**Kick-off: modular crimping tool**

Cable fitters need one hand tool that cuts telephone and network cable, strips its jacket and crimps modular plugs. A half-finished crimp gives faults that show up weeks later, so the tool must not allow one. We plan 50,000 a year.

**Plugs and cable**
- 8P, 6P (including the offset-latch DEC form) and 4P plugs to IEC 60603-7 and TIA-1096: bodies 11.68, 9.65 and 7.7 mm wide, contact pitch 1.02 mm.
- Finished contact height 6.02 ± 0.13 mm, with about 1,500 N on an 8P plug.
- A new plug stands up to 7.5 mm high over its raised contacts. Turned over it needs 8 mm, and must then be refused.
- Flat cable and round Cat5e, conductors 28 to 24 AWG.
- Strip lengths 6 and 12 mm, each ± 0.3 mm.
- On flat cable the jacket cuts must leave 1.0 ± 0.1 mm between them, at any squeeze from a finished crimp up to 300 N.

**Use**
- One-handed. No crimp or cut may need more than 300 N at the middle of the grips, and the tool must stand that force.
- Once started, a crimp may open only within the last 0.3 mm of the stroke. The user must still be able to free a badly placed plug.
- Open, no more than 120 mm across the grips, 55 mm from their ends.
- Up to 100 crimps on a busy day, indoors and from a van, sometimes damp.

**Size**
- It stays closed by itself in a pouch pocket: at most 230 mm long and 85 mm wide.
- At most 600 g.

**Making it**
We are a hand-tool maker with machining, presswork, heat treatment, moulding and assembly. Outside suppliers offer castings, forgings, powder-metal parts, springs, turned parts, plating and standard fasteners.

**Design reasoning**

## What the hand gives and the plug takes

The hand presses 55 mm from the grip ends, about 102 mm below the lever pivots. The 8P plug takes 1,500 N, so a 300 N hand needs at least 5:1, and more once friction and cutting are counted.

The deepest punch ends 4.0 mm from the plug's seat, and the plug needs 7 mm of free height. The stroke must therefore exceed 3 mm. I take 5.06 mm, which leaves 2 mm for putting the plug in.

The strength case is 300 N on the grips, which puts about 2,870 N on the drive.

## A straight push from two swinging handles

| Choice | Alternative | Why it loses |
|---|---|---|
| Slide guided in a straight line | Plier jaw, 8P plug 30 mm from the pivot | 1.5 mm of contact travel turns the jaw 2.9°, so one end of the 7.1 mm contact row leads by 0.36 mm, and any spring in the jaw leaves a slope |
| Lever arms of 20.5 mm | 15 mm | Swing grows from 14° to 19°; the grips open to about 125 mm |
| | 30 mm | About 225 N for the crimp before friction, and pivots 60 mm apart |
| Nest of blanked layers | One pressed block | The closed floor would be a 1.5 mm web in a block 13 mm high, which is hard to press to an even density |
| Folded channel levers | Solid bars of the same outline | About 115 g more for the pair, which uses up the 600 g |
| Blades on the levers | Separate blade bay beyond the plugs | 23.5 mm of blade takes 208 mm to over 230 |

Each lever turns on an outer pin, 41 mm from the other. Their short arms overlap in the middle and lift one shared 4 mm drive pin; slots in the arms take up the arc. The slide can only go straight, so both levers turn alike.

Ratio near shut: 2 × 101.8 × cos² 11° / 20.5 = 9.6. The crimp needs 1,500 / 9.6 = 157 N, without friction.

## Three plugs at one height

The cavities lie side by side, each 0.12 mm wider than its plug. The slide stops on two fingers of the nest, with the 8P comb 6.02 mm from the seat. This solid stop sets the least height, not the hand.

The slide has 0.1 mm of side play over a 22 mm guide, so an outer plug can cock it by 0.26°. That costs about 0.1 mm at the 6P or 4P plug, so their seats are 0.08 mm nearer: 5.94 mm square, about 6.05 mm cocked.

The comb's slits are 0.7 mm wide at 1.02 pitch. This leaves teeth of 0.32 mm for the plugs' 0.56 mm slots.

The nest's middle layer has closed windows 7.7 mm high. They pass a new plug at 7.5 and refuse one turned over at 8.

## No way back until it is done

A toothed bar on one lever runs into a housing on the other. A pawl clicks over ten gaps at 1.4 mm pitch. A pull on the bar jams the pawl, because its beak reaches 0.95 mm too far to swing through.

After the last gap comes a plain land. The slide meets its stop after 2.68 mm of further bar travel; the pawl's tip leaves the land after about 2.9 mm. The handles must therefore be sprung slightly before the tool opens. Three pairs of pin holes, with pitches 0.7 mm apart, tune this at assembly.

Two coil springs reopen the tool. A knob lifts the pawl to free a bad plug. The last gap also holds the tool 1.5° from shut in its pouch.

## Cutting and stripping between the same levers

Two front blades cut the jacket. A rear blade trims the cable 12 mm behind them, and a fixed tongue stops it at 6 mm. Facing notches leave 4.7 mm for a Cat5e core.

The cutter lands on a softer, ground anvil, 0.05 mm away as the slide meets its stop, so the squeeze past the stop drives it home. Each blade's back is a 5° wedge on two pegs. The pegs take the thrust, and sliding the blade sets its gap.

The cutter props only the levers' rear, so harder squeezing twists them and closes the front blades. I set these at 1.35 mm to keep them off the copper at 300 N.

## What each piece is made of

| Pieces | Material | Process and what it asks |
|---|---|---|
| Head plates | S355, 2 mm | Pierced and blanked: rounded corners |
| Nest, floor, shim, nose and drive plates | C45 | Fine-blanked, hardened: webs of at least one thickness |
| Comb plate | C45 | Blanked, slit by saw, hardened, tips ground: slits open to the edge |
| Jacket punch plate | 16MnCr5 | Fine-blanked, only the tips hardened: the thread stays soft |
| Levers, anvil | C45 | Progressive die, hardened: straight bends |
| Second cheeks | C45, 1.5 mm | Blanked with half-sheared pegs, hardened |
| Ratchet bar | C45 | Fine-blanked, teeth milled across the edge |
| Housing, adapter | DC01, 1 mm | Progressive die |
| Slide spacers, blade packer | DC01 | Blanked |
| Blades | O1, 0.5 mm | Blanked, hardened, bevelled from one face |
| Outer punch, cable stop, blade nuts, knob | Sintered steel | Pressed: few levels, no undercut |
| Pawl | 42CrMo4 | Metal injection moulded, hardened |
| Rivets, centre pin, pawl shaft | C10C | Cold headed: soft tails |
| Pivot pins | 16MnCr5 | Headed, case-hardened, ground; soft tail |
| Return and pawl springs | Spring steel | Coiled |
| Grips and pads | PP, TPE | Moulded and overmoulded: draft, slot open to the mouth |

Most steel parts are blackened, and the tool is oiled against damp. Bought: slotted spring pins, the hardened drive dowel, M2 and M3 screws, and an E-clip.

## Building from the rear plate up

1. Press the slide's layers onto its two pins; add the springs.
2. Rivet cheek, blade nut and packer or anvil to each lever, with a gauge pin through the pivot holes.
3. Build the ratchet.
4. Stack the nest on the rear plate; slide in the drive and levers; drop in the drive pin and cable stop.
5. Add the front and nose plates and set seven pins.
6. Fit the outer punch, adapter and blades.
7. Pin the ratchet to the levers; set blades and release on gauges.
8. Press on the grips.

## Against the brief

| Target | Verdict |
|---|---|
| Three plug types | The bodies fit with 0.12 mm play, and a 6 mm latch way is there for the DEC form. Not shown for the comb: its teeth have 0.12 mm a side in the plugs' slots, and plug and slide can shift by 0.11. Tolerances are to be added up |
| Flat cable and Cat5e, 28 to 24 AWG | Open: the squeeze also narrows the 4.7 mm between the notches, which is to be worked out against the core. Crimps to be tried at both wire sizes |
| Contact height 6.02 ± 0.13 | 5.94 to 6.05 on the stop; estimated 6.07 to 6.12 at release under 1,500 N. The pin holes step release by 0.14 mm at the slide, so half a step early could give 6.19: they need a finer step. To be tested |
| Refuse a plug turned over | 7.7 mm window against the 8 mm needed. The margin is only 0.3 mm, so to be tested on real plugs |
| 300 N at most | Crimp 157 N before friction; network cable estimated at 180 to 240 N. To be tested |
| Stand 300 N | Peak lever stress estimated at 560 MPa. To be tested |
| Opens only in the last 0.3 mm | Estimated 0.05 to 0.10 mm short of the stop; the pawl's hold rests on geometry. To be tested |
| Free a bad plug | Met: about 11° of turn on the knob lifts the beak clear of the teeth |
| Strip 6 and 12 ± 0.3 | **Missed** at 12 mm by my estimate. The levers' end play moves the 6 mm length by ± 0.1. At 12 mm the left blade can shift by 0.2 mm against the rear edge, and by an estimated 0.5 mm if the levers also rock. Their end play between the head plates must shrink before release, though tighter levers may bind when the nest's layers run thin. To be tested |
| 1.0 ± 0.1 mm between jacket cuts | **Missed**: estimated 1.11 to 1.16 at release, in band at about 150 to 200 N, 0.71 to 0.87 at 300 N. Before release the levers need a second stop, at the front, that lands just after the ratchet frees, so that it takes no force from the plug, and then keeps a hard squeeze from twisting them, and the blades a new setting to suit. The stop takes force off the cutter, so both the gap and the cut are to be tested |
| 120 mm across open grips | Met: about 108 mm, still wide for small hands |
| 230 × 85 mm, stays closed | Size met: 208 × 75 mm. Staying closed rests on the pawl's hold: to be tested |
| 600 g | Met: about half a kilogram |
| 100 crimps a day, damp | Wear and rust to be tested |
| 50,000 a year | The processes above suit it, but the output is still to be worked out, with blade setting and a trial cut on every tool |

The model doesn't have these changes yet: it still has the levers' old end play, the pin holes' old step and the blades' old setting, and lacks the second stop at the front.

Still open:
- A cutter blade adjusts by only ± 0.07 mm, less than the stamped parts can scatter. The dies need tuning, the blade a longer screw slot and every tool a trial cut. With all play used up, the edge lands an estimated 0.13 mm inside the anvil's face, so a lever at its narrowest could bring it to the rim. The smaller end play must prevent that.
- The floor plate and front plate can be laid in turned over, which shows only some steps later. Each needs an edge notch that the fixture checks.
- The floor window needs checking on real plugs, as their raised contacts vary.

design.py (build123d, millimetres) builds the pieces and their assembly, and ends with product, the parts list, where each made piece names the folder of its shop programs. Its other words: bodies: what moves as one, the first standing still; joins: how the copies of a body hold; joints: a tree, each at 0 in the pose drawn; holds_by: the pair that keeps a setting, or hand, or load; stops: copies that meet at the end of a range; loops: pins that close a linkage; followers: pushed along until they touch; springs: their two ends; order: each copy with the way it comes from, and how far; show: about six seconds of the product at work; along: threaded on before the wire is fixed; yearly: how many are made in a year; spec: the ratings, loads, sizes and flows of such a product; turn: leaves its place by turning. Part 1 of 2:

FILE: design.py
"""Ratchet crimper for 8P, 6P/DEC and 4P modular plugs."""
from functools import cache
from math import atan2, cos, degrees, hypot, radians, sin, tan

from build123d import *


# Head. x and y run from the centre pin, z from the tool's middle plane; moving pieces are drawn shut.
MID = 9.5  # middle plane above the floor
PLATE_T, NEST_T, NEST_LAYERS, SHIM_T, NOSE_T, NOSE_LAYERS = 2, 2, 5, 1.5, 1.5, 3
FLOOR_T, FLOOR_LAYER = 1.5, 2  # the floor plate lies on the second nest plate, between comb and jacket punch
INSIDE = (NEST_LAYERS * NEST_T + SHIM_T + FLOOR_T) / 2  # inner faces of the head plates
FACE = INSIDE + PLATE_T
NOSE_FACE = INSIDE + NOSE_LAYERS * NOSE_T
HALF_W, NOSE_Y, FRONT_Y, LEG_Y, GUIDE_X = 24.6, 70, 45, 26, 16.4
PIN_X, PIVOT_Y, RIVET_Y, NOSE_RIVET_Y, NOSE_RIVET_DX = 20.5, 20.7, 39.3, 65.2, 5.4
RIVET_D, PIN_D, PLAY, HEAD_H, SET_H, LOW_H = 3, 4, 0.1, 1.5, 1, 0.6
SEATED = PLAY / 2  # the return springs and the crimp hold each pin of the drive, and the spun side rivets, on one side of their holes, so these are offset by this
SLOT_W, SLOT_Y = 4, -8.4  # cable slot
WINDOW, WINDOW_W = ((7.2, -14.5), (15.3, -17.4)), 6.2  # follows the blade screw
ROUND_Y = -28.3  # round-cable notch

# Plugs to IEC 60603-7 and TIA-1096: centre, contacts, body width, latch shoulder width, latch way (offset, width)
PLUGS = {"6P": (-12.4, 6, 9.65, 6.2, (-0.8, 6)), "8P": (0.8, 8, 11.68, 6.2, (0, 3.6)), "4P": (13.6, 4, 7.7, 5.2, (0, 2.8))}
PLUG_PLAY, PLUG_H, SHOULDER_H, LATCH_H, CONTACT_PITCH, CRIMP_H = 0.12, 7, 2.1, 4.6, 1.02, 6.02
SEAT_Y, FINGER_Y = 57, 45.5  # the plugs' seat; tips of the nest's fingers, on which the slide stops
LEDGE = 1.2  # under each side of a plug; holds it on its seat and strips it off the punches
CONTACT_WAY_H = 7.7  # between the ledges: before the crimp the contacts stand up to 7.5 from the seat; a plug upside down needs 8
SIDE_LEAD = 0.08  # a plug off the middle cocks the slide in its play, so its seat is this much nearer
X8 = PLUGS["8P"][0]
SIDE_RIVETS = [(-PIN_X, RIVET_Y), (PIN_X, RIVET_Y)]
NOSE_RIVETS = [(X8 - NOSE_RIVET_DX, NOSE_RIVET_Y), (X8 + NOSE_RIVET_DX, NOSE_RIVET_Y)]
PIVOTS = [(-PIN_X, PIVOT_Y), (PIN_X, PIVOT_Y)]
ADAPTER_AT, ADAPTER_SCREW_D, ADAPTER_HOLE = (-20.2, 47.6), 2, 2.4
ADAPTER_X, ADAPTER_W, ADAPTER_T, ADAPTER_R, ADAPTER_LEG = (-25.2, -16.2), 4.8, 1, 0.5, 4  # leg

# Drive: angles of the levers' short arms above the line of the pivots
ARM_SHUT, SWING, AJAR = 11, 14, 1.5
DRIVE_Y = PIVOT_Y + PIN_X * tan(radians(ARM_SHUT))
STROKE = DRIVE_Y - PIVOT_Y - PIN_X * tan(radians(ARM_SHUT - SWING))
DROP = DRIVE_Y - PIVOT_Y - PIN_X * tan(radians(ARM_SHUT - AJAR))
COMB_T, SPACER_T, DRIVE_T, JACKET_T = 3, 1.4, 2, 3  # the slide's layers
SLIDE_X, SLIDE_FACE = GUIDE_X - PLAY / 2, DRIVE_T + JACKET_T + SPACER_T  # close enough for the combs to find the plugs' slots
KNUCKLE_R, STUB_W, STUB_Y, EAR_Y = 7.5, 8.8, 48, 49.5
JACKET_H = 4.8  # left under the 6P and 4P punches for the plug's floor, the flat cable and the clamp
SLIT_W, SLIT_DEPTH = 0.7, 1  # teeth of 0.32 for the plugs' slots of 0.56
SLIDE_PIN_AT, PUNCH_SCREW_AT, SLIDE_PIN_L = (X8, 37.5), (X8, 43.4), 16
SHORT_PIN_AT, SHORT_PIN_L = (-12.3, 38.5), 12  # keeps the layers from turning on the slide pin
PUNCH_SCREW_D, PUNCH_HOLE, PUNCH_COUNTERBORE = 3, 3.3, 6.2
PUNCH_W, PUNCH_Y, PUNCH_TOP, PUNCH_TIP_Z, PUNCH_SEAT = 9.2, (32.3, 53), 13, 9.5, 10.5
SPRING_XS, SPRING_Y, SPRING_D, SPRING_WIRE = (-6.3, 8.2), 27.5, 3.8, 0.6  # return springs
SPRING_L = FINGER_Y - SPRING_Y + DROP
POST_D, TONGUE_W, TONGUE_Y, TONGUE_T = 8, 3.6, -14, 2.8
KEY_Y = (-5.2, SLOT_Y + 0.2)  # the cable stop's key in the rear plate's slot

# Blades: the rear edge trims the cable 12 behind the front edges, the stop lies 6 behind them.
# The cutter props only the levers' rear, so a firm squeeze twists them and closes both gaps further: to the wires of flat cable, and to the core of Cat5e
LONG_STRIP, SHORT_STRIP, STRIP_GAP, ROUND_GAP, CUT_X = 12, 6, 1.35, 4.7, -1
BLADE_T, BEVEL, BLADE_Y, HEEL_Y, CUTTER_Y = 0.5, 25, (-9, -32.5), -28.5, (-11, -23.5)
NOTCH_X, NOTCH_R, HOLLOW_R, EDGE_Z = 0.9, 2.5, 3.5, (LONG_STRIP + BLADE_T) / 2
END_PLAY = 0.2  # of a lever between the head plates
CUT_GAP = 0.05  # cutter to anvil as the slide meets its stop; the sprung levers shut it and press the edge home before the ratchet frees
LIP_ROOT, LIP_R, LIP_BEND, LIP_REACH = 4.6, 3, 11, 3.2  # the anvil's lip: start, radius and angle of its bend, and its straight length before grinding
BLADE_SCREW_AT, BLADE_SCREW_D, BLADE_HOLE = (6.7, -14.5), 2, 2.2
BLADE_BACK, BLADE_TAPER, BLADE_TRAVEL = 4.1, 5, 1.6  # the back, from the screw, is a self-locking wedge: sliding the blade along it sets the gap
SEAT_X, PACKER_T, NUT_W, LEVER_RIVET_AT = 4, 2, 6.2, (13, -4.5)
BLADE = Pos(BLADE_SCREW_AT) * Rot(0, 0, BLADE_TAPER)
# Half-shears: place, height, diameter. The first two take the thrust of a blade's back; the high ones ride on the head plates, locate the lever and keep the blades off them
PEG_D, FAR_PEG_D, FAR_PEG_AT, RIDE_H = 2.5, 2.8, (14.8, 6.5), INSIDE - END_PLAY / 2 - (EDGE_Z - BLADE_T)
BLADE_PEGS = [(tuple((BLADE * Pos(BLADE_BACK + PEG_D / 2, y)).position)[:2], high, PEG_D) for y, high in ((3, RIDE_H), (-12, BLADE_T))]
PEGS = [*BLADE_PEGS, (FAR_PEG_AT, RIDE_H, PEG_D)]
SEAT_PEGS = [*BLADE_PEGS, (FAR_PEG_AT, RIDE_H, FAR_PEG_D)]  # anvil and packer: the near pits locate them, the far one only clears the cheek's peg

# Levers and grips, in the handle's frame: x outward from the grip's inner face, y toward the head
HANDLE = Pos(5.75, -40) * Rot(0, 0, 6.25)
LEVER_T, LEVER_R, LEVER_W, LEVER_BACK, LEVER_TOP, LEVER_END = 1.5, 2.25, 11, 15, 3, -85
LEVER_EDGE, LEVER_TAPER, NECK_Y, GRIP_BITE = 2.4, 0.6, -14, 0.045  # the cheeks widen from the neck on
FOLD_TOP, RELIEF_L = 0, 8  # the channel's back ends in a long round relief
LEVER_Z = -(LONG_STRIP - BLADE_T) / 2  # outer face of the long cheek
CHEEK_Z = LEVER_Z + LEVER_W - 2 * LEVER_T
BEND_X, NUT_L = LEVER_BACK - LEVER_R - LEVER_T, CHEEK_Z - LEVER_Z - LEVER_T
BARB_Y, BARB_H, BARB_L = -77, 0.7, 3  # they snap into the grip
BAR_PIN_AT, HOUSING_PIN_AT, RATCHET_PIN_D, CHEEK_RIVETS = (7.2, -1.5), (7.2, -54), 3, [(7, -10), (7, -30)]
HOLE_STEP, EYE_STEP = (0.8, 4.6), (0.8, 5.3)
GRIP_H, GRIP_END, GRIP_SLOT_END, PAD_T, DRAFT = MID, -98.5, -71.5, 1.3, 1.5
ANCHOR_WAY_Y, ANCHOR_WAY_L, ANCHOR_WAY_W = -67, 11, 7.4  # the slot's wider end takes the anchor rivet's heads as the handles open, on any pair of holes
GRIP_ROWS = [(17, 25.4, 0), (10, 26.1, 0), (3, 25.9, 0), (-4, 23, 0), (-11, 19.9, 0), (-18, 18.6, 0), (-26, 18.5, 0), (-36, 19, 0), (-48, 19.5, 0), (-60, 19.7, 0),
             (-71, 19.8, 0), (-80, 19.5, 0), (-87, 18.7, 0), (-92, 17.5, 0.1), (-95.5, 16.4, 0.5), (-97.6, 15.6, 1.5), (-98.7, 15.3, 3)]  # y, width, rounding
PAD_LINE = [(28, 0.5), (23.5, 2.7), (18.6, 3.1), (12.8, 3.1), (9.2, 2), (7.7, -0.5), (8.6, -3.9), (11.6, -8.6), (13.3, -16), (13.6, -26),
            (13, -38), (12.1, -50), (12.3, -59.5), (13.7, -67.5), (15.4, -74.5), (17.8, -81), (21, -87)]

# Ratchet, in the housing's frame: x from its fold, y from its mouth
RATCHET = Pos(-7.1, -57.1) * Rot(0, 0, 7.75)
HOUSING_T, HOUSING_R, HOUSING_W, HOUSING_L, SLEEVE_W, LIP_L = 1, 0.5, 4.8, 49, 9, 23
BAR_T, BAR_X, BAR_END = 2.5, (1.2, 7.8), -45.5
RACK_PITCH, RACK_TEETH, RACK_LAND = 1.4, 10, 1.5
PAWL_AT, ANCHOR_AT, SHAFT_D, SHAFT_FLAT = (11.4, -28.2), (12.1, -46.4), 3, 1.2
PAWL_T, PAWL_HUB, PAWL_REACH, PAWL_W, PAWL_TILT, TAIL_L, TAIL_SKEW = 2.4, 2.6, 5.25, 1.6, 45, 3.2, 8
PAWL_SPRING_D, PAWL_SPRING_WIRE, ANCHOR_D, ANCHOR_TAIL = 2.6, 0.3, 2, 1.4
KNOB_D, KNOB_H, KNOB_DOME, KNOB_RIBS, KNOB_BORE, KNOB_Z = 8, 6, 1.2, 24, SHAFT_D - 0.05, HOUSING_W / 2 + PLAY
CLIP_D, CLIP_T, GROOVE_W, GROOVE_Z = 2.3, 0.6, 0.65, -KNOB_Z  # E-clip to DIN 6799
SHAFT_END, SHAFT_TOP, FLAT_TOP = GROOVE_Z - 1.7, KNOB_Z + KNOB_H, PAWL_T / 2 + 0.2

# Places
FLIP = Rot(0, 180, 0)
RIGHT = Pos(PIN_X, PIVOT_Y) * Rot(0, 0, AJAR) * Pos(-PIN_X, -PIVOT_Y)
LEFT = FLIP * RIGHT
SLIDE = Pos(0, -DROP)
BAR_PIN, HOUSING_PIN = LEFT * HANDLE * Pos(BAR_PIN_AT), RIGHT * HANDLE * Pos(HOUSING_PIN_AT)
BAR_EYE, HOUSING_EYE = [tuple((RATCHET.inverse() * pin).position)[:2] for pin in (BAR_PIN, HOUSING_PIN)]
PAWL = Pos(PAWL_AT) * Rot(0, 0, PAWL_TILT)
RACK_Y = (PAWL * Pos(-PAWL_REACH, PAWL_W / 2)).position.Y  # the last tooth gap, in which the pawl sits
TAIL = Rot(0, 0, TAIL_SKEW) * Pos(0, -TAIL_L)
HOOK_A = (PAWL * TAIL).position
HOOK_WAY = (Vector(ANCHOR_AT) - HOOK_A).normalized()
HOOK_B = Vector(ANCHOR_AT) + HOOK_WAY * PAWL_SPRING_D / 2
PAWL_SPRING_L = (HOOK_B - HOOK_A).length
UP = (Align.CENTER, Align.CENTER, Align.MIN)


def shape(*corners):
    """A polygon; a corner's third number rounds it."""
    with BuildSketch() as sketch:
        Polygon(*[c[:2] for c in corners], align=None)
        for x, y, radius in (c for c in corners if len(c) == 3):
            fillet(sketch.vertices().sort_by_distance((x, y, 0))[0], radius)
    return sketch.sketch


def mirrored(corners, about=0):
    """The corners of the right half, then those of the left."""
    return [(about + x, *rest) for x, *rest in corners] + [(about - x, *rest) for x, *rest in corners[::-1]]


def holes(d, *centres):
    with Locations(*centres):
        Circle(d / 2, mode=Mode.SUBTRACT)


def cut_box(x, width, y0, y1):
    with Locations((x, (y0 + y1) / 2)):
        Rectangle(width, abs(y1 - y0), mode=Mode.SUBTRACT)


def three(middle, step):
    return [(middle[0] + k * step[0], middle[1] + k * step[1]) for k in (-1, 0, 1)]


def layer(sketch, thickness):
    with BuildPart() as part:
        extrude(sketch, thickness, dir=(0, 0, 1))
    return part.part


# Head
SKIRT = [(HALF_W, 4, 3), (22.8, 2, 1), (22, -24.2, 1.5), (5.4, -36, 1.5), (2.7, -32.2, 1), (2.7, -18.5), (SLOT_W / 2, -17.5)]
CROWN = [(12.7, NOSE_Y, 3), (21.6, 61.3, 3), (HALF_W, 41.5, 10)]


def cut_skirt(sides):
    for side in sides:
        (x0, y0), (x1, y1) = WINDOW
        with Locations((side * (x0 + x1) / 2, (y0 + y1) / 2)):
            SlotCenterToCenter(hypot(x1 - x0, y1 - y0), WINDOW_W, side * degrees(atan2(y1 - y0, x1 - x0)), mode=Mode.SUBTRACT)
    holes(6.2, (-2.5, ROUND_Y))
    holes(PIN_D + PLAY, (0, 0))


def make_front_plate():
    notch = PUNCH_W / 2 + 0.2
    half = [(HALF_W, FRONT_Y, 2.5), *SKIRT, (SLOT_W / 2, SLOT_Y, 0.6)]
    with BuildSketch() as sketch:
        add(shape(*mirrored(half), (X8 - notch, FRONT_Y, 1), (X8 - notch, 25.6, 1), (X8 + notch, 25.6, 1), (X8 + notch, FRONT_Y, 1)))
        cut_skirt((-1, 1))
        holes(PIN_D + PLAY, *[(x, y + SEATED) for x, y in PIVOTS], *[(x, y - SEATED) for x, y in SIDE_RIVETS])
    return layer(sketch.sketch, PLATE_T)


def make_rear_plate():
    # Its windows show the wire ends
    with BuildSketch() as sketch:
        add(shape(*mirrored([*CROWN, *SKIRT, (SLOT_W / 2, KEY_Y[0] + 0.2, 0.3)])))
        cut_skirt((1,))
        holes(PIN_D + PLAY, *SIDE_RIVETS)
        holes(RIVET_D + PLAY, *PIVOTS, *NOSE_RIVETS)
        holes(ADAPTER_SCREW_D, ADAPTER_AT)
        for x, _, width, *_ in PLUGS.values():
            with Locations((x, SEAT_Y - 2.5)):
                RectangleRounded(width - 2.5, 6, 1, mode=Mode.SUBTRACT)
    return layer(sketch.sketch, PLATE_T)


def cut_latch_way(x, shoulder, latch):
    cut_box(x, shoulder, SEAT_Y - 1, SEAT_Y + SHOULDER_H)
    cut_box(x + latch[0], latch[1], SEAT_Y - 1, SEAT_Y + LATCH_H)


def nest_layer(thickness, pockets=True, ways=True):
    """Pockets take the plugs; the punches come up the narrower ways, between the fingers."""
    with BuildSketch() as sketch:
        add(shape(*mirrored([*CROWN, (HALF_W, LEG_Y, 1), (GUIDE_X, LEG_Y, 1), (GUIDE_X, FINGER_Y)])))
        for x, _, width, shoulder, latch in PLUGS.values():
            half, seat = (width + PLUG_PLAY) / 2, SEAT_Y - SIDE_LEAD * (x != X8)
            if pockets:
                cut_box(x, 2 * half, seat - PLUG_H, seat)
                cut_latch_way(x, shoulder, latch)
            if ways:
                left = -GUIDE_X if x < X8 else x - half + LEDGE
                right = GUIDE_X if x > X8 else x + half - LEDGE
                cut_box((left + right) / 2, right - left, FINGER_Y - 1, seat)
            else:
                cut_box(x, 2 * (half - LEDGE), seat - CONTACT_WAY_H, seat)
        if ways:
            fillet(sketch.vertices().filter_by_position(Axis.Y, FINGER_Y - 0.1, FINGER_Y + 0.1).filter_by_position(Axis.X, 1 - GUIDE_X, GUIDE_X - 1), 0.7)
        holes(PIN_D + PLAY, *[(x, y + SEATED) for x, y in SIDE_RIVETS])
        holes(RIVET_D + PLAY, *NOSE_RIVETS)
        holes(ADAPTER_HOLE, ADAPTER_AT)
    return layer(sketch.sketch, thickness)


def make_nest_plate():
    return nest_layer(NEST_T)


def make_floor_plate():
    # Its closed windows pass a new plug's raised contacts, but refuse a plug that is upside down
    return nest_layer(FLOOR_T, ways=False)


def make_nest_shim():
    # The plugs' noses land on it
    return nest_layer(SHIM_T, pockets=False)


def make_nose_plate():
    with BuildSketch() as sketch:
        add(shape(*mirrored([(11.1, NOSE_Y, 2.5), (11.1, 62.2, 1.5), (5.9, SEAT_Y, 0.8)], X8)))
        cut_latch_way(X8, *PLUGS["8P"][3:])
        holes(RIVET_D + PLAY, *NOSE_RIVETS)
    return layer(sketch.sketch, NOSE_T)


def make_adapter():
    """Carries the 6P cavity's outer ledge forward; the front plate's edge keeps it square."""
    (x0, x1), t, r = ADAPTER_X, ADAPTER_T, ADAPTER_R
    with BuildPart() as part:
        with BuildSketch(Plane.XZ.offset(-ADAPTER_AT[1])):
            add(shape((x1, 0), (x1, t), (x0, t, r + t), (x0, t - ADAPTER_LEG), (x0 + t, t - ADAPTER_LEG), (x0 + t, 0, r)))
        extrude(amount=ADAPTER_W / 2, both=True)
        with Locations(ADAPTER_AT):
            Hole(ADAPTER_HOLE / 2)
    return part.part


def make_cable_stop():
    """The post between the plates, on which the open slide lands, with the tongue for the short strip length."""
    top, (key, foot) = EDGE_Z - SHORT_STRIP, KEY_Y
    with BuildPart() as part:
        Cylinder(POST_D / 2, 2 * INSIDE)
        with BuildSketch(Plane.YZ):
            add(shape((0, top), (TONGUE_Y, top), (TONGUE_Y, top - TONGUE_T), (foot, top - TONGUE_T), (foot, -FACE + 0.3), (key, -FACE + 0.3), (key, -INSIDE), (0, -INSIDE)))
        extrude(amount=TONGUE_W / 2, both=True)
        Hole((PIN_D + PLAY) / 2)
    return part.part


# Pins: name -> diameter, grip, head and set head (diameter, height), and a thinner tail (diameter, length), whose shoulder takes the force of setting
PINS = {"Nose rivet": (RIVET_D, FACE + NOSE_FACE, (5, HEAD_H), (4.6, SET_H), None),
        "Side rivet": (PIN_D, 2 * FACE, (5.4, HEAD_H), (5.6, SET_H), None),
        "Pivot pin": (PIN_D, 2 * FACE, (5.4, HEAD_H), (4.6, SET_H), (RIVET_D, PLATE_T)),
        "Centre pin": (PIN_D, 2 * FACE, (5.9, HEAD_H), (5.6, SET_H), None),
        "Cheek rivet": (PIN_D, LEVER_W, (5.4, LOW_H), (4.6, SET_H), (RIVET_D, 2 * LEVER_T)),  # through the whole channel, set from outside
        "Lever rivet": (RIVET_D, -2 * LEVER_Z, (4.6, RIDE_H - PLAY), (4.6, RIDE_H - PLAY), None),  # its heads lie below the pegs that ride on the head plates
        "Anchor rivet": (ANCHOR_D, HOUSING_W, (3.6, 0.7), (2.3, LOW_H), (ANCHOR_TAIL, HOUSING_T))}


def pin_corners(name):
    """Half the section, from the top of the head to the end of the grip."""
    d, grip, (head, high), _, tail = PINS[name]
    crown = [(0.3 * head, high, 0.65 * head), (head / 2, 0.15)] if name == "Anchor rivet" else [(head / 2, high, high / 2)]
    end = [(d / 2, tail[1] - grip), (tail[0] / 2, tail[1] - grip), (tail[0] / 2, -grip)] if tail else [(d / 2, -grip)]
    return [(0, high), *crown, (head / 2, 0), (d / 2, 0), *end]


def make_pin(name):
    _, grip, _, (head, high), _ = PINS[name]
    with BuildPart() as part:
        with BuildSketch(Plane.XZ):
            add(shape(*pin_corners(name), (head / 2, -grip), (head / 2, -grip - high, 0.6 * high), (0, -grip - high)))  # set head
        revolve()
    return part.part


# Slide
def slide_layer(punches):
    """The outline that the outer layers share, with room for the levers' knuckles; punches: (x, width, tip). Ears beside the outer punches lengthen the guide."""
    with BuildSketch() as sketch:
        add(shape(*mirrored([(SLIDE_X, FINGER_Y), (SLIDE_X, 32, 1), (4, 29)])))
        holes(2 * KNUCKLE_R, (0, DRIVE_Y))
        for x, width, tip in punches:
            add(shape(*mirrored([(width / 2, tip, 0.3), (width / 2, FINGER_Y - 1)], x)))
            if x != X8:
                flank = SLIDE_X * x / abs(x)
                add(shape((x, FINGER_Y - 1), (flank, FINGER_Y - 1), (flank, EAR_Y, 0.3), (x, EAR_Y)))
        fillet([root for root in sketch.vertices() if abs(root.Y - FINGER_Y) < 0.01], 0.6)
        holes(PIN_D, SLIDE_PIN_AT, SHORT_PIN_AT)
    return sketch.sketch


def slits(x, contacts):
    return [x + (k - contacts / 2) * CONTACT_PITCH for k in range(contacts + 1)]


def comb_blank():
    return slide_layer([(x, n * CONTACT_PITCH + SLIT_W, SEAT_Y - CRIMP_H) for x, n, *_ in PLUGS.values()])


def make_comb_plate():
    # One tooth for each contact
    with BuildSketch() as sketch:
        add(comb_blank())
        for x, contacts, *_ in PLUGS.values():
            for slit in slits(x, contacts):
                cut_box(slit, SLIT_W, SEAT_Y - CRIMP_H - SLIT_DEPTH, SEAT_Y)
    return layer(sketch.sketch, COMB_T)

def make_jacket_plate():
    tip = SEAT_Y - JACKET_H
    with BuildSketch() as sketch:
        add(slide_layer([(PLUGS["6P"][0], 5, tip), (X8, STUB_W, STUB_Y), (PLUGS["4P"][0], 4.4, tip)]))
        holes(PUNCH_SCREW_D, PUNCH_SCREW_AT)
    return layer(sketch.sketch, JACKET_T)


def make_slide_spacer():
    with BuildSketch() as sketch:
        add(slide_layer([(X8, STUB_W, STUB_Y)]))
        holes(PUNCH_HOLE, PUNCH_SCREW_AT)
    return layer(sketch.sketch, SPACER_T)

def make_drive_plate():
    # Takes the greased drive pin and the return springs, and stays clear of the floor plate; its tail is the opening stop
    with BuildSketch() as sketch:
        add(shape(*mirrored([(SLIDE_X, FINGER_Y - 0.5, 1), (SLIDE_X, 23, 3), (3, POST_D / 2 + STROKE, 1.5)])))
        for x in SPRING_XS:
            cut_box(x, SPRING_D + 0.2, SPRING_Y, FINGER_Y)
        holes(PIN_D, SLIDE_PIN_AT, SHORT_PIN_AT)
        holes(PIN_D + PLAY, (0, DRIVE_Y - SEATED))
    return layer(sketch.sketch, DRIVE_T)


def punch_outline():
    (y0, y1), half = PUNCH_Y, PUNCH_W / 2
    return shape(*mirrored([(half - 0.8, y1, 0.3), (half - 0.8, STUB_Y + 1.5), (half, STUB_Y), (half, y0, 1.5)], X8))


def make_outer_punch():
    """Folds the jacket clamp of the 8P plug. The slide pin carries its thrust."""
    y0, y1 = PUNCH_Y
    with BuildPart() as part:
        with BuildSketch(Plane.XY.offset(SLIDE_FACE)):
            add(punch_outline())
        extrude(amount=PUNCH_TOP - SLIDE_FACE)
        with BuildSketch(Plane.YZ):
            add(shape((y0 - 1, SLIDE_FACE), (STUB_Y, SLIDE_FACE), (STUB_Y, PUNCH_TIP_Z, 0.6), (y1 + 1, PUNCH_TIP_Z), (y1 + 1, PUNCH_TOP),
                      (y0 + 2.4, PUNCH_TOP), (y0 + 0.25, PUNCH_TOP - 1.6), (y0 - 1, PUNCH_TOP - 1.6)))
        extrude(amount=PUNCH_W, both=True, mode=Mode.INTERSECT)
        with Locations((*PUNCH_SCREW_AT, PUNCH_TOP)):
            CounterBoreHole(PUNCH_HOLE / 2, PUNCH_COUNTERBORE / 2, PUNCH_TOP - PUNCH_SEAT)
        with Locations((*SLIDE_PIN_AT, SLIDE_FACE)):
            Cylinder(PIN_D / 2 + PLAY / 2, SLIDE_PIN_L - 2 * SLIDE_FACE + 0.2, align=UP, mode=Mode.SUBTRACT)
        fillet(part.edges(Select.LAST).sort_by(Axis.Z)[-1], 0.5)
    return part.part


def make_spring(outer, wire, length):
    with BuildPart() as part:
        Cylinder(outer / 2, length, align=UP)
        Hole(outer / 2 - wire)
    return part.part


# Levers
def in_handle(*corners):
    """Corners given in the head's frame, as the handle's frame sees them."""
    return [(*tuple((HANDLE.inverse() * Pos(x, y)).position)[:2], *rest) for x, y, *rest in corners]


def edge_x(y):
    return LEVER_EDGE + (LEVER_TOP - y) * tan(radians(LEVER_TAPER))


def tang_edge(end):
    """A wall's open edge, down to its end; the full length has a barb."""
    barb = [(edge_x(BARB_Y), BARB_Y), (edge_x(BARB_Y) - BARB_H, BARB_Y), (edge_x(BARB_Y - BARB_L), BARB_Y - BARB_L)] if end < BARB_Y else []
    return [*barb, (edge_x(end), end, 1.5)]


def cheek_outline(end):
    """Knuckle, pivot eye, blade seat and tang; a wide radius leads from the tang into the shoulder."""
    arm = Pos(PIN_X, PIVOT_Y) * Rot(0, 0, -ARM_SHUT) * Pos(-PIN_X * (1 + 1 / cos(radians(ARM_SHUT))) / 2, 0)
    head = in_handle((24.6, -26, 4), (24.9, -20.3, 3), (21.9, -12, 5), (21.9, 2, 10), (PIN_X + 4, 15, 10), (PIN_X + 4, PIVOT_Y + 3.45, 4), (0, PIVOT_Y + 7.1), (-3.5, 19.5),
                     (5.5, 7, 5), (5.5, -4, 3), (SEAT_X, -7, 3), (SEAT_X, -33, 3))
    with BuildSketch() as sketch:
        add(shape(*tang_edge(end), (BEND_X, end), (BEND_X, FOLD_TOP + 5, 9), *head, (0.2, 0, 10), (edge_x(NECK_Y), NECK_Y + 2, 10)))
        with Locations(HANDLE.inverse() * arm):
            Circle(KNUCKLE_R - 0.7)
        fillet(sketch.vertices().sort_by_distance((HANDLE.inverse() * arm).position)[:2], 2)
        with Locations(HANDLE.inverse() * arm * Pos(0, SEATED)):
            SlotOverall(PIN_D + PLAY + 0.7, PIN_D + PLAY, mode=Mode.SUBTRACT)
        holes(PIN_D + PLAY, *in_handle((PIN_X, PIVOT_Y - SEATED)))
        holes(BLADE_HOLE, *in_handle(BLADE_SCREW_AT))
        holes(RIVET_D + PLAY, *in_handle(LEVER_RIVET_AT))
    return sketch.sketch


def add_pegs(face, way, frame=Pos(), pegs=PEGS):
    """The half-shears: pegs on the face, and their slightly wider pits on the far side, way (the signed thickness) behind."""
    for at, high, d in pegs:
        with Locations(frame.inverse() * Pos(*at, face)):
            Cylinder(d / 2, 2 * high)
        with Locations(frame.inverse() * Pos(*at, face - way)):
            Cylinder((d + PLAY) / 2, 2 * high, mode=Mode.SUBTRACT)


def relief_points():
    """The relief's edge, a quarter of an ellipse in the flat: the share of the bend, and y."""
    return [(1 - cos(radians(a)), FOLD_TOP - RELIEF_L * sin(radians(a))) for a in range(0, 91, 10)]


def fold_relief():
    """It runs square to the sheet round both bends and across the back."""
    r, middle = LEVER_R, LEVER_Z + LEVER_W / 2
    gate = lambda y: shape((r - 0.5, y), (r + LEVER_T + 0.5, y), (r + LEVER_T + 0.5, FOLD_TOP + 0.3), (r - 0.5, FOLD_TOP + 0.3))
    with BuildPart() as part:
        loft([Pos(BEND_X, 0, LEVER_Z + LEVER_T + r) * Rot(0, 90 - 90 * share, 0) * gate(y) for share, y in relief_points()], ruled=True)
        mirror(about=Plane.XY.offset(middle))
        extrude(Pos(BEND_X, 0, middle) * gate(FOLD_TOP - RELIEF_L), LEVER_W / 2 - LEVER_T - r, both=True)
    return part.part


def make_lever():
    # A channel whose one wall runs on as a cheek. Two would overlap in the blank, so the second is riveted in
    z0, z1, t, r = LEVER_Z, LEVER_Z + LEVER_W, LEVER_T, LEVER_R
    with BuildPart() as part:
        with BuildSketch(Plane.XY.offset(z0)):
            add(cheek_outline(LEVER_END))
        extrude(amount=t)
        with BuildSketch(Plane.XZ.offset(-FOLD_TOP)):
            add(shape((BEND_X - 1, z0), (LEVER_BACK, z0, r + t), (LEVER_BACK, z1, r + t), (BEND_X - 1, z1),
                      (BEND_X - 1, z1 - t), (LEVER_BACK - t, z1 - t, r), (LEVER_BACK - t, z0 + t, r), (BEND_X - 1, z0 + t)))
        extrude(amount=FOLD_TOP - LEVER_END)
        add(fold_relief(), mode=Mode.SUBTRACT)
        with BuildSketch(Plane.XY.offset(z1 - t)):
            add(short_wall())
        extrude(amount=t)
        with Locations(BAR_PIN_AT, *three(HOUSING_PIN_AT, HOLE_STEP)):
            Hole(RATCHET_PIN_D / 2)
        with Locations(*CHEEK_RIVETS):
            Hole((RIVET_D + PLAY) / 2)
        with Locations(*[(*at, z0) for at in CHEEK_RIVETS]):
            Cylinder((PIN_D + PLAY) / 2, t, align=UP, mode=Mode.SUBTRACT)
        add_pegs(z0, -t, HANDLE)
    return part.part


def short_wall():
    return shape((BEND_X, LEVER_TOP), (edge_x(LEVER_TOP), LEVER_TOP, 1.5), *tang_edge(LEVER_END), (BEND_X, LEVER_END))


def make_cheek():
    with BuildPart() as part:
        extrude(cheek_outline(CHEEK_RIVETS[1][1] - 5), LEVER_T, dir=(0, 0, 1))
        with Locations(BAR_PIN_AT, *CHEEK_RIVETS):
            Hole((RIVET_D + PLAY) / 2)
        add_pegs(LEVER_T, LEVER_T, HANDLE)
    return part.part


def nut_outline():
    return SlotArc(Edge.make_line(BLADE_SCREW_AT, LEVER_RIVET_AT), NUT_W, mode=Mode.PRIVATE)


def make_blade_nut():
    # Riveted between a lever's hardened cheeks, which it spaces; takes a screw from each side
    with BuildPart() as part:
        with BuildSketch():
            add(nut_outline())
            holes(BLADE_SCREW_D, BLADE_SCREW_AT)
            holes(RIVET_D + PLAY, LEVER_RIVET_AT)
        extrude(amount=NUT_L)
    return part.part


# Blades: name -> edge, its top and end, the face that it lies in, and the notch for round cable (centre, radius).
# With its screw out, a blade slides from under the head plate toward the handles
BLADES = {"Stripper blade": (STRIP_GAP / 2, BLADE_Y, 1, (ROUND_GAP - NOTCH_X - NOTCH_R - HOLLOW_R, HOLLOW_R)),
          "Notched blade": (STRIP_GAP / 2, BLADE_Y, -1, (NOTCH_X, NOTCH_R)),
          "Cutter blade": (CUT_X + CUT_GAP, CUTTER_Y, 1, None)}


def back_x(y):
    return BLADE_SCREW_AT[0] + BLADE_BACK / cos(radians(BLADE_TAPER)) + (BLADE_SCREW_AT[1] - y) * tan(radians(BLADE_TAPER))


def blade_outline(name):
    edge, (top, end), _, notch = BLADES[name]
    with BuildSketch() as sketch:
        add(shape((edge, top), *[(back_x(y), y, 0.6) for y in (BLADE_Y[0], HEEL_Y)], (5, end, 0.8), (edge, end)))
        with Locations(BLADE):
            SlotCenterToCenter(BLADE_TRAVEL, BLADE_HOLE, 90, mode=Mode.SUBTRACT)
        if notch:
            holes(2 * notch[1], (notch[0], ROUND_Y))
    return sketch.sketch


def make_blade(name):
    """Flat on the face toward the front, bevelled on the other."""
    edge, (_, end), side, notch = BLADES[name]
    flat, bevel = side * BLADE_T / 2, BLADE_T / tan(radians(BEVEL))
    with BuildPart() as part:
        extrude(blade_outline(name), BLADE_T / 2, both=True)
        with BuildSketch(Plane.XZ):
            Polygon((edge, flat), (edge, -flat), (edge + bevel, -flat), align=None)
        extrude(amount=end - 1, both=True, mode=Mode.SUBTRACT)
        if notch:
            x, r = notch
            with BuildSketch(Plane.XZ.offset(-ROUND_Y)):
                Polygon((x, flat), (x + r, flat), (x + r + bevel, -flat), (x, -flat), align=None)
            revolve(axis=Axis((x, ROUND_Y, 0), (0, 0, 1)), mode=Mode.SUBTRACT)
    return part.part


def make_stripper_blade():
    return make_blade("Stripper blade")


def make_notched_blade():
    return make_blade("Notched blade")


def make_cutter_blade():
    return make_blade("Cutter blade")


def seat_plate(edge, screwed):
    """Its pits sit on the cheek's pegs, and the lever rivet holds it down."""
    top, end = BLADE_Y[0], CUTTER_Y[1] - 1.2
    with BuildPart() as part:
        with BuildSketch():
            add(shape((edge, top, 1), (7.5, top, 1.5), (11.5, 9.7, 2.5), (18, 9.7, 2.5), (18, -26, 3), (11.5, -30.6, 2), (5, end, 1), (edge, end, 1)))
            holes(RIVET_D + PLAY, LEVER_RIVET_AT)
            if screwed:
                holes(BLADE_HOLE, BLADE_SCREW_AT)
        extrude(amount=PACKER_T)
        add_pegs(PACKER_T, PACKER_T, pegs=SEAT_PEGS)
    return part.part


def make_blade_packer():
    # Lifts the right stripper blade into the plane of the left one
    return seat_plate(SEAT_X - 0.7, screwed=True)


def make_anvil():
    # The cutter lands on its flat, ground face. The lip is bent out as high as the pegs, so that the face lies under the edge wherever the levers' play puts it
    plate, root, axis = seat_plate(LIP_ROOT - LIP_REACH, screwed=False), Plane.YZ.offset(LIP_ROOT), Axis((LIP_ROOT, 0, PACKER_T + LIP_R), (0, 1, 0))
    with BuildPart() as part:
        split(plate, root)
        revolve(part.faces().sort_by(Axis.X)[0], axis, LIP_BEND)
        add(split(plate, root, Keep.BOTTOM, mode=Mode.PRIVATE).rotate(axis, LIP_BEND))
        split(bisect_by=Plane.YZ.offset(-CUT_X))
    return part.part


# Grips
def grip_section(y, x0, x1, half, inner_r, outer_r, draft=DRAFT):
    lean = half * tan(radians(draft))
    waist = [[(x1, 0)], [(x0, 0)]] if draft else [[], []]
    return Plane.XZ.offset(-y) * shape((x0 + lean, -half, inner_r), (x1 - lean, -half, outer_r), *waist[0], (x1 - lean, half, outer_r), (x0 + lean, half, inner_r), *waist[1])


@cache
def grip_skin(inset=0):
    with BuildPart() as part:
        loft([grip_section(y, inset + less, width - inset - less, GRIP_H - inset - less, 2.4 - inset, 7 - inset - 0.8 * less) for y, width, less in GRIP_ROWS])
    return part.part


@cache
def grip_form():
    """The outside of grip and pad together."""
    with BuildPart() as part:
        add(grip_skin())
        with BuildSketch(Plane.YZ):
            lean = 12 * tan(radians(DRAFT))
            Polygon((GRIP_END, 0), (GRIP_END + lean, -12), (30, -12), (30, 12), (GRIP_END + lean, 12), align=None)
        extrude(amount=30, both=True, mode=Mode.INTERSECT)
        extrude(mouth(), 12, both=True, mode=Mode.SUBTRACT)
    return part.part


def mouth():
    return shape((-2, 2.9), (9, 3.9, 14), (23.8, 15.2, 2.8), (28, 9), (28, 25), (-2, 25))


@cache
def pad_zone():
    with BuildPart() as part:
        with BuildSketch():
            with BuildLine():
                Spline(PAD_LINE)
                Polyline(PAD_LINE[-1], (30, PAD_LINE[-1][1]), (30, PAD_LINE[0][1]), PAD_LINE[0])
            make_face()
        extrude(amount=12, both=True)
        add(grip_skin(PAD_T), mode=Mode.SUBTRACT)
    return part.part


@cache
def grip_pocket():
    # The drafted room for the lever, with the slot for the ratchet; three ribs without draft take up its play
    rows = [(GRIP_END + 2.5, 12.5, 5.4), (LEVER_END - 0.2, LEVER_BACK + 0.2, 6), (NECK_Y - 0.1, LEVER_BACK + 0.85, 6.65), (NECK_Y, LEVER_BACK + 0.86, 6.66),
            (-9, LEVER_BACK + 1.2, 6.71), (3, 22.5, 6.83), (20, 23.2, 7)]  # y, back, half height
    z0, z1 = LEVER_Z + GRIP_BITE, LEVER_Z + LEVER_W - GRIP_BITE
    with BuildPart() as part:
        loft([grip_section(y, edge_x(y) if y < NECK_Y else -2, back, half, 0.4, 3.8, 0) for y, back, half in rows], ruled=True)
        for y, width in ((GRIP_SLOT_END, HOUSING_W + 0.3), (20, HOUSING_W + 2)):
            with BuildSketch(Plane.XZ.offset(-y)):
                Rectangle(10, width)
        loft()
        with BuildSketch(Plane.XZ.offset(8)):
            for x, z, w, h in ((10.5, z0 - 1, 1, 2), (10.5, z1 + 1, 1, 2), (LEVER_BACK - GRIP_BITE + 2, (z0 + z1) / 2, 4, 1)):
                with Locations((x, z)):
                    Rectangle(w, h)
        extrude(amount=-GRIP_END, mode=Mode.SUBTRACT)
    return part.part


def wall_windows():
    # In the grip's inner wall: one for the barb on each wall of the lever, and the way for the anchor rivet
    with BuildPart() as part:
        with BuildSketch(Plane.YZ.offset(edge_x(BARB_Y) + 0.6)):
            with Locations(*[(BARB_Y - BARB_L / 2, side * (LEVER_W - LEVER_T) / 2) for side in (-1, 1)]):
                Rectangle(BARB_L + 0.6, LEVER_T + 0.9)
            with Locations((ANCHOR_WAY_Y, 0)):
                Rectangle(ANCHOR_WAY_L, ANCHOR_WAY_W)
        extrude(amount=-7, taper=-DRAFT)
    return part.part


def make_grip():
    with BuildPart() as part:
        add(grip_form())
        add(pad_zone(), mode=Mode.SUBTRACT)
        add(grip_pocket(), mode=Mode.SUBTRACT)
        add(wall_windows(), mode=Mode.SUBTRACT)
    return part.part


def make_grip_pad():
    with BuildPart() as part:
        add(grip_form())
        add(pad_zone(), mode=Mode.INTERSECT)
    return part.part


# Ratchet
def housing_wall(sleeve, anchor):
    """A flat wall from the end of the fold; the sleeve's edge lies at x = sleeve."""
    eyes, fold = three(HOUSING_EYE, EYE_STEP), HOUSING_R + HOUSING_T
    (x0, y0), _, (x1, y1) = eyes
    with BuildSketch() as sketch:
        add(shape((fold, 0), (sleeve, 0), (sleeve, -LIP_L), (SLEEVE_W - 2, -LIP_L), (SLEEVE_W - 2, -LIP_L - 1.5, 0.6), (PAWL_AT[0] + 3.5, -LIP_L - 1.5, 4),
                  (x1 + 3.6, y1 + 2.4, 3), (x0 + 2.8, y0 - 2.6, 3), (x0 - 3, -HOUSING_L, 3), (fold, -HOUSING_L)))
        holes(RATCHET_PIN_D + 2 * PLAY, *eyes)
        holes(SHAFT_D + PLAY, PAWL_AT)
        holes(anchor + PLAY, ANCHOR_AT)
    return sketch.sketch


def make_ratchet_housing():
    """Folded round the bar, which the pawl presses into the fold; a lip from the front wall closes the sleeve."""
    h, t, r = HOUSING_W / 2, HOUSING_T, HOUSING_R
    fold, lip = r + t, SLEEVE_W - r - t
    with BuildPart() as part:
        for z, sleeve, anchor in ((h - t, lip, ANCHOR_D), (-h, SLEEVE_W - t - 0.2, ANCHOR_TAIL)):
            with BuildSketch(Plane.XY.offset(z)):
                add(housing_wall(sleeve, anchor))
            extrude(amount=t)
        with BuildSketch(Plane.XZ):
            add(shape((fold + 1, h), (0, h, fold), (0, -h, fold), (fold + 1, -h), (fold + 1, t - h), (t, t - h, r), (t, h - t, r), (fold + 1, h - t)))
        extrude(amount=HOUSING_L)
        with BuildSketch(Plane.XZ):
            add(shape((lip - 0.3, h), (SLEEVE_W, h, fold), (SLEEVE_W, -h), (SLEEVE_W - t, -h), (SLEEVE_W - t, h - t, r), (lip - 0.3, h - t)))
        extrude(amount=LIP_L)
    return part.part


def bar_blank():
    # Beyond the land a notch lets the pawl swing over
    (x0, x1), (x, y) = BAR_X, BAR_EYE
    first, last, floor = RACK_Y - (RACK_TEETH - 0.5) * RACK_PITCH, RACK_Y + RACK_PITCH / 2 + RACK_LAND, PAWL_AT[0] - PAWL_REACH - 0.4
    with BuildSketch() as sketch:
        add(shape((x0, BAR_END, 1), (x1 - 0.7, BAR_END), (x1, first), (x1, last), (floor, last + 0.6, 0.6), (floor, last + 7, 1), (x1, last + 9, 1),
                  (x1, 15, 9), (x + 1.5, y + 4.55), (x - 2.4, y - 4.15), (x0, 8.8, 1.5)))
        with Locations(BAR_EYE):
            Circle(4.8)
        holes(RATCHET_PIN_D + 2 * PLAY, BAR_EYE)
    return sketch.sketch


def make_ratchet_bar():
    with BuildSketch() as sketch:
        add(bar_blank())
        with Locations(*[(BAR_X[1], RACK_Y - k * RACK_PITCH) for k in range(RACK_TEETH)]):
            RegularPolygon(RACK_PITCH / 2, 4, mode=Mode.SUBTRACT)  # rack
    return layer(sketch.sketch, BAR_T)


def shaft_section(play=0):
    with BuildSketch() as sketch:
        Circle((SHAFT_D + play) / 2)
        cut_box(0, SHAFT_D + 1, -SHAFT_FLAT - play / 2, -SHAFT_D)
    return sketch.sketch


def make_pawl():
    # The beak points to -x when the spring, hooked in the thin tail, centres it. Its end is an arc about the shaft, so a tooth's thrust can't turn it
    with BuildPart() as part:
        with BuildSketch() as sketch:
            Circle(PAWL_HUB)
            Rectangle(PAWL_REACH, PAWL_W, align=(Align.MAX, Align.CENTER))
            Circle(PAWL_REACH, mode=Mode.INTERSECT)
            fillet(sketch.vertices().filter_by_position(Axis.X, -PAWL_HUB, 0), 0.6)
        extrude(amount=PAWL_T / 2, both=True)
        with BuildSketch():
            with Locations(TAIL * Pos(0, TAIL_L / 2)):
                SlotCenterToCenter(TAIL_L, 2.2, 90)
            holes(1, TAIL)
        extrude(amount=0.6, both=True)
        extrude(shaft_section(PLAY), PAWL_T, both=True, mode=Mode.SUBTRACT)
    return part.part

def make_pawl_shaft():
    """Knurled into the knob; a flat turns the pawl."""
    r, groove = SHAFT_D / 2, GROOVE_Z - GROOVE_W
    with BuildPart() as part:
        with BuildSketch(Plane.XZ):
            add(shape((0, SHAFT_TOP), (r, SHAFT_TOP, 1.2), (r, GROOVE_Z), (CLIP_D / 2, GROOVE_Z), (CLIP_D / 2, groove), (r, groove), (r, SHAFT_END, 0.3), (0, SHAFT_END)))
        revolve()
        with Locations((0, -SHAFT_FLAT - 1, SHAFT_END)):
            Box(SHAFT_D, 2, FLAT_TOP - SHAFT_END, align=UP, mode=Mode.SUBTRACT)
    return part.part


def knob_outline():
    with BuildSketch() as sketch:
        Circle(KNOB_D / 2)
        with PolarLocations(KNOB_D / 2 + 0.1, KNOB_RIBS):
            Circle(0.35, mode=Mode.SUBTRACT)
    return sketch.sketch


def make_knob():
    r, rim = KNOB_D / 2, KNOB_H - KNOB_DOME
    with BuildPart() as part:
        extrude(knob_outline(), rim)
        with BuildSketch(Plane.XZ):
            with BuildLine():
                RadiusArc((r - 0.45, rim), (SHAFT_D / 2 + 0.3, KNOB_H), -3)
                Polyline((SHAFT_D / 2 + 0.3, KNOB_H), (0, KNOB_H), (0, rim), (r - 0.45, rim))
            make_face()
        revolve()
        Hole(KNOB_BORE / 2)
    return part.part

# Bought parts. The screws go in with threadlocker
def make_pan_screw(d, length, head, high):
    with BuildPart() as part:
        with BuildSketch(Plane.XZ):
            add(shape((0, high), (0.3 * head, high), (head / 2, 0.45 * high), (head / 2, 0), (d / 2, 0), (d / 2, 0.12 * d - length), (0.38 * d, -length), (0, -length)))
        revolve()
        for angle in (0, 90):
            with BuildSketch(Plane.XZ.rotated((0, 0, angle))):
                Polygon((-0.32 * head, high), (-0.15 * d, 0.3 * high), (0.15 * d, 0.3 * high), (0.32 * head, high), align=None)
            extrude(amount=0.12 * d, both=True, mode=Mode.SUBTRACT)
    return part.part


def make_spring_pin(d, length, taper):
    # Drawn at its hole's size; free, it is 0.3 to 0.6 larger, and grips in holes up to 0.1 over
    with BuildPart() as part:
        with Locations((0, 0, -length / 2)):
            Cylinder(d / 2, length)
            chamfer(part.edges().filter_by(GeomType.CIRCLE), taper, 0.1 * d)
            Cylinder(0.3 * d, length, mode=Mode.SUBTRACT)
        with Locations((0, -d / 2, -length / 2)):
            Box(0.12 * d, d, length, mode=Mode.SUBTRACT)
    return part.part


def make_drive_pin():
    with BuildPart() as part:
        Cylinder(PIN_D / 2, 12)
        chamfer(part.edges().filter_by(GeomType.CIRCLE), 0.3)
    return part.part


def make_clip():
    with BuildSketch() as sketch:
        Circle(3)
        holes(CLIP_D, (0, 0))
        add(shape((-0.97, 0), (-0.97, -1), (-1.7, -3), (1.7, -3), (0.97, -1), (0.97, 0)), mode=Mode.SUBTRACT)
    return layer(sketch.sketch, CLIP_T)


if __name__ == "__main__":
    at = Pos(0, 0, MID)
    right, left, slide, ratchet = at * RIGHT, at * LEFT, at * SLIDE, at * RATCHET
    lever, cheek, grip, pad, nest, nose = make_lever(), make_cheek(), make_grip(), make_grip_pad(), make_nest_plate(), make_nose_plate()
    spacer, drive, spring = make_slide_spacer(), make_drive_plate(), make_spring(SPRING_D, SPRING_WIRE, SPRING_L)
    pin = {name: make_pin(name) for name in PINS}
    blade_screw, ratchet_pin = make_pan_screw(BLADE_SCREW_D, 4, 4, 1.6), make_spring_pin(RATCHET_PIN_D, 12, 0.6)
    nut, blade_z, seat_z = make_blade_nut(), LONG_STRIP / 2, CHEEK_Z + LEVER_T
    assembly = Compound(children=[
        at * Pos(0, 0, -FACE) * make_rear_plate(),  # Rear plate-1
        at * Pos(0, 0, INSIDE) * make_front_plate(),  # Front plate-1
        at * Pos(0, 0, -INSIDE) * make_nest_shim(),  # Nest shim-1
        *[at * Pos(0, 0, SHIM_T - INSIDE + k * NEST_T + FLOOR_T * (k >= FLOOR_LAYER)) * nest for k in range(NEST_LAYERS)],  # Nest plate
        at * Pos(0, 0, SHIM_T - INSIDE + FLOOR_LAYER * NEST_T) * make_floor_plate(),  # Floor plate-1
        *[at * Pos(0, 0, INSIDE + k * NOSE_T) * nose for k in range(NOSE_LAYERS)],  # Nose plate
        *[at * Pos(*p, NOSE_FACE) * pin["Nose rivet"] for p in NOSE_RIVETS],  # Nose rivet
        *[at * Pos(*p, FACE) * pin["Side rivet"] for p in SIDE_RIVETS],  # Side rivet
        *[at * Pos(*p, FACE) * pin["Pivot pin"] for p in PIVOTS],  # Pivot pin
        at * Pos(0, 0, FACE) * pin["Centre pin"],  # Centre pin-1
        at * make_cable_stop(),  # Cable stop-1
        at * Pos(0, 0, INSIDE) * make_adapter(),  # Adapter-1
        at * Pos(*ADAPTER_AT, INSIDE + ADAPTER_T) * make_pan_screw(ADAPTER_SCREW_D, 16, 4, 1.6),  # Adapter screw-1
        slide * Pos(0, 0, -DRIVE_T - COMB_T) * make_comb_plate(),  # Comb plate-1
        *[slide * Pos(0, 0, z) * spacer for z in (-SLIDE_FACE, DRIVE_T)],  # Slide spacer
        *[slide * Pos(0, 0, z) * drive for z in (-DRIVE_T, 0)],  # Drive plate
        slide * Pos(0, 0, DRIVE_T + SPACER_T) * make_jacket_plate(),  # Jacket plate-1
        slide * Pos(*SLIDE_PIN_AT, SLIDE_PIN_L - SLIDE_FACE) * make_spring_pin(PIN_D, SLIDE_PIN_L, 0.75),  # Slide pin-1
        slide * Pos(*SHORT_PIN_AT, SHORT_PIN_L / 2) * make_spring_pin(PIN_D, SHORT_PIN_L, 0.75),  # Short slide pin-1
        slide * Pos(0, DRIVE_Y) * make_drive_pin(),  # Drive pin-1
        slide * make_outer_punch(),  # Outer punch-1
        slide * Pos(*PUNCH_SCREW_AT, PUNCH_SEAT) * make_pan_screw(PUNCH_SCREW_D, 8, 5.6, 2.4),  # Punch screw-1
        *[slide * Pos(x, SPRING_Y) * Rot(-90, 0, 0) * spring for x in SPRING_XS],  # Return spring
        *[side * HANDLE * lever for side in (right, left)],  # Lever
        *[side * HANDLE * Pos(0, 0, CHEEK_Z) * cheek for side in (right, left)],  # Cheek
        *[side * HANDLE * Pos(*p, LEVER_Z) * FLIP * pin["Cheek rivet"] for side in (right, left) for p in CHEEK_RIVETS],  # Cheek rivet
        *[side * Pos(*LEVER_RIVET_AT, LEVER_Z) * FLIP * pin["Lever rivet"] for side in (right, left)],  # Lever rivet
        *[side * HANDLE * grip for side in (right, left)],  # Grip
        *[side * HANDLE * pad for side in (right, left)],  # Grip pad
        *[side * Pos(0, 0, CHEEK_Z - NUT_L) * nut for side in (right, left)],  # Blade nut
        right * Pos(0, 0, seat_z) * make_blade_packer(),  # Blade packer-1
        right * Pos(0, 0, blade_z) * make_stripper_blade(),  # Stripper blade-1
        right * Pos(0, 0, -blade_z) * make_cutter_blade(),  # Cutter blade-1
        left * Pos(0, 0, -blade_z) * make_notched_blade(),  # Notched blade-1
        left * Pos(0, 0, seat_z) * make_anvil(),  # Anvil-1
        right * Pos(*BLADE_SCREW_AT, EDGE_Z) * make_pan_screw(BLADE_SCREW_D, 6, 4, 1.6),  # Long blade screw-1
        *[side * Pos(*BLADE_SCREW_AT, -EDGE_Z) * FLIP * blade_screw for side in (right, left)],  # Blade screw
        *[at * p * Pos(0, 0, 6) * ratchet_pin for p in (HOUSING_PIN, BAR_PIN)],  # Ratchet pin
        ratchet * make_ratchet_housing(),  # Ratchet housing-1
        ratchet * Pos(0, 0, -BAR_T / 2) * make_ratchet_bar(),  # Ratchet bar-1
        ratchet * PAWL * make_pawl(),  # Pawl-1
        ratchet * PAWL * make_pawl_shaft(),  # Pawl shaft-1
        ratchet * PAWL * Pos(0, 0, KNOB_Z) * make_knob(),  # Knob-1
        ratchet * PAWL * Pos(0, 0, GROOVE_Z - CLIP_T) * Rot(0, 0, 50) * make_clip(),  # Clip-1
        ratchet * Pos(*ANCHOR_AT, HOUSING_W / 2) * pin["Anchor rivet"],  # Anchor rivet-1
        ratchet * Plane(HOOK_A, z_dir=HOOK_WAY).location * make_spring(PAWL_SPRING_D, PAWL_SPRING_WIRE, PAWL_SPRING_L),  # Pawl spring-1
    ])


def point(place, z=0):
    return [place.position.X, place.position.Y, MID + z]


def way(place, x, y):
    return list((place * Pos(x, y)).position - place.position)


def copies(name, count):
    return [f"{name}-{k + 1}" for k in range(count)]


def put(side, *names, travel=30):
    return [{"put": [name], "from": side, "travel": travel} for name in names]


Z, DOWN, BLACK = [0, 0, 1], [0, 0, -1], "blackened steel"
MADE = {"structural steel S355": ["Front plate", "Rear plate"], "steel DC01": ["Slide spacer", "Blade packer", "Adapter", "Ratchet housing"],
        "steel C45": ["Nest plate", "Floor plate", "Nest shim", "Nose plate", "Comb plate", "Drive plate", "Lever", "Cheek", "Anvil", "Ratchet bar"],
        "cold-heading steel C10C": ["Nose rivet", "Side rivet", "Centre pin", "Cheek rivet", "Lever rivet", "Anchor rivet", "Pawl shaft"],
        "tool steel O1": ["Stripper blade", "Notched blade", "Cutter blade"], "sintered steel": ["Outer punch", "Cable stop", "Blade nut", "Knob"],
        "case-hardening steel 16MnCr5": ["Jacket plate", "Pivot pin"], "alloy steel 42CrMo4": ["Pawl"], "spring steel": ["Return spring", "Pawl spring"], "PP": ["Grip"], "TPE": ["Grip pad"]}
FINISH = {"tool steel O1": "steel", "spring steel": "steel", "PP": "#0aa0d2 plastic", "TPE": "#303236 rubber"}
PIECES = {name: {"folder": name.lower().replace(" ", "_"), "material": material, "finish": FINISH.get(material, BLACK)} for material, names in MADE.items() for name in names}
for name in PINS:
    PIECES[name]["set"] = True
OPEN = SWING - AJAR
LAYERS = ["Slide spacer-1", "Comb plate-1", *copies("Drive plate", 2), "Slide spacer-2", "Jacket plate-1"]
NEST = copies("Nest plate", NEST_LAYERS)

product = {
    "name": "Ratchet modular plug crimper",
    "yearly": 50000,
    "pieces": PIECES | {
        "Blade screw": {"bought": "ISO7045 M2x4", "finish": "zinc steel"},
        "Long blade screw": {"bought": "ISO7045 M2x6", "finish": "zinc steel"},
        "Adapter screw": {"bought": "ISO7045 M2x16", "finish": "zinc steel"},
        "Punch screw": {"bought": "ISO7045 M3x8", "finish": BLACK},
        "Clip": {"bought": "DIN6799 2.3", "finish": BLACK},
        "Slide pin": {"bought": "slotted spring pin ISO 8752 4 x 16, heavy duty, 11.24 kN", "material": "spring steel", "finish": BLACK, "grams": 0.9},
        "Short slide pin": {"bought": "slotted spring pin ISO 8752 4 x 12, heavy duty, 11.24 kN", "material": "spring steel", "finish": BLACK, "grams": 0.7},
        "Ratchet pin": {"bought": "slotted spring pin ISO 8752 3 x 12, heavy duty, 6.32 kN", "material": "spring steel", "finish": BLACK, "grams": 0.4},
        "Drive pin": {"bought": "dowel pin ISO 8734 4x12, hardened", "material": "hardened steel, 60 HRC", "finish": "ground steel", "grams": 1.2},
    },
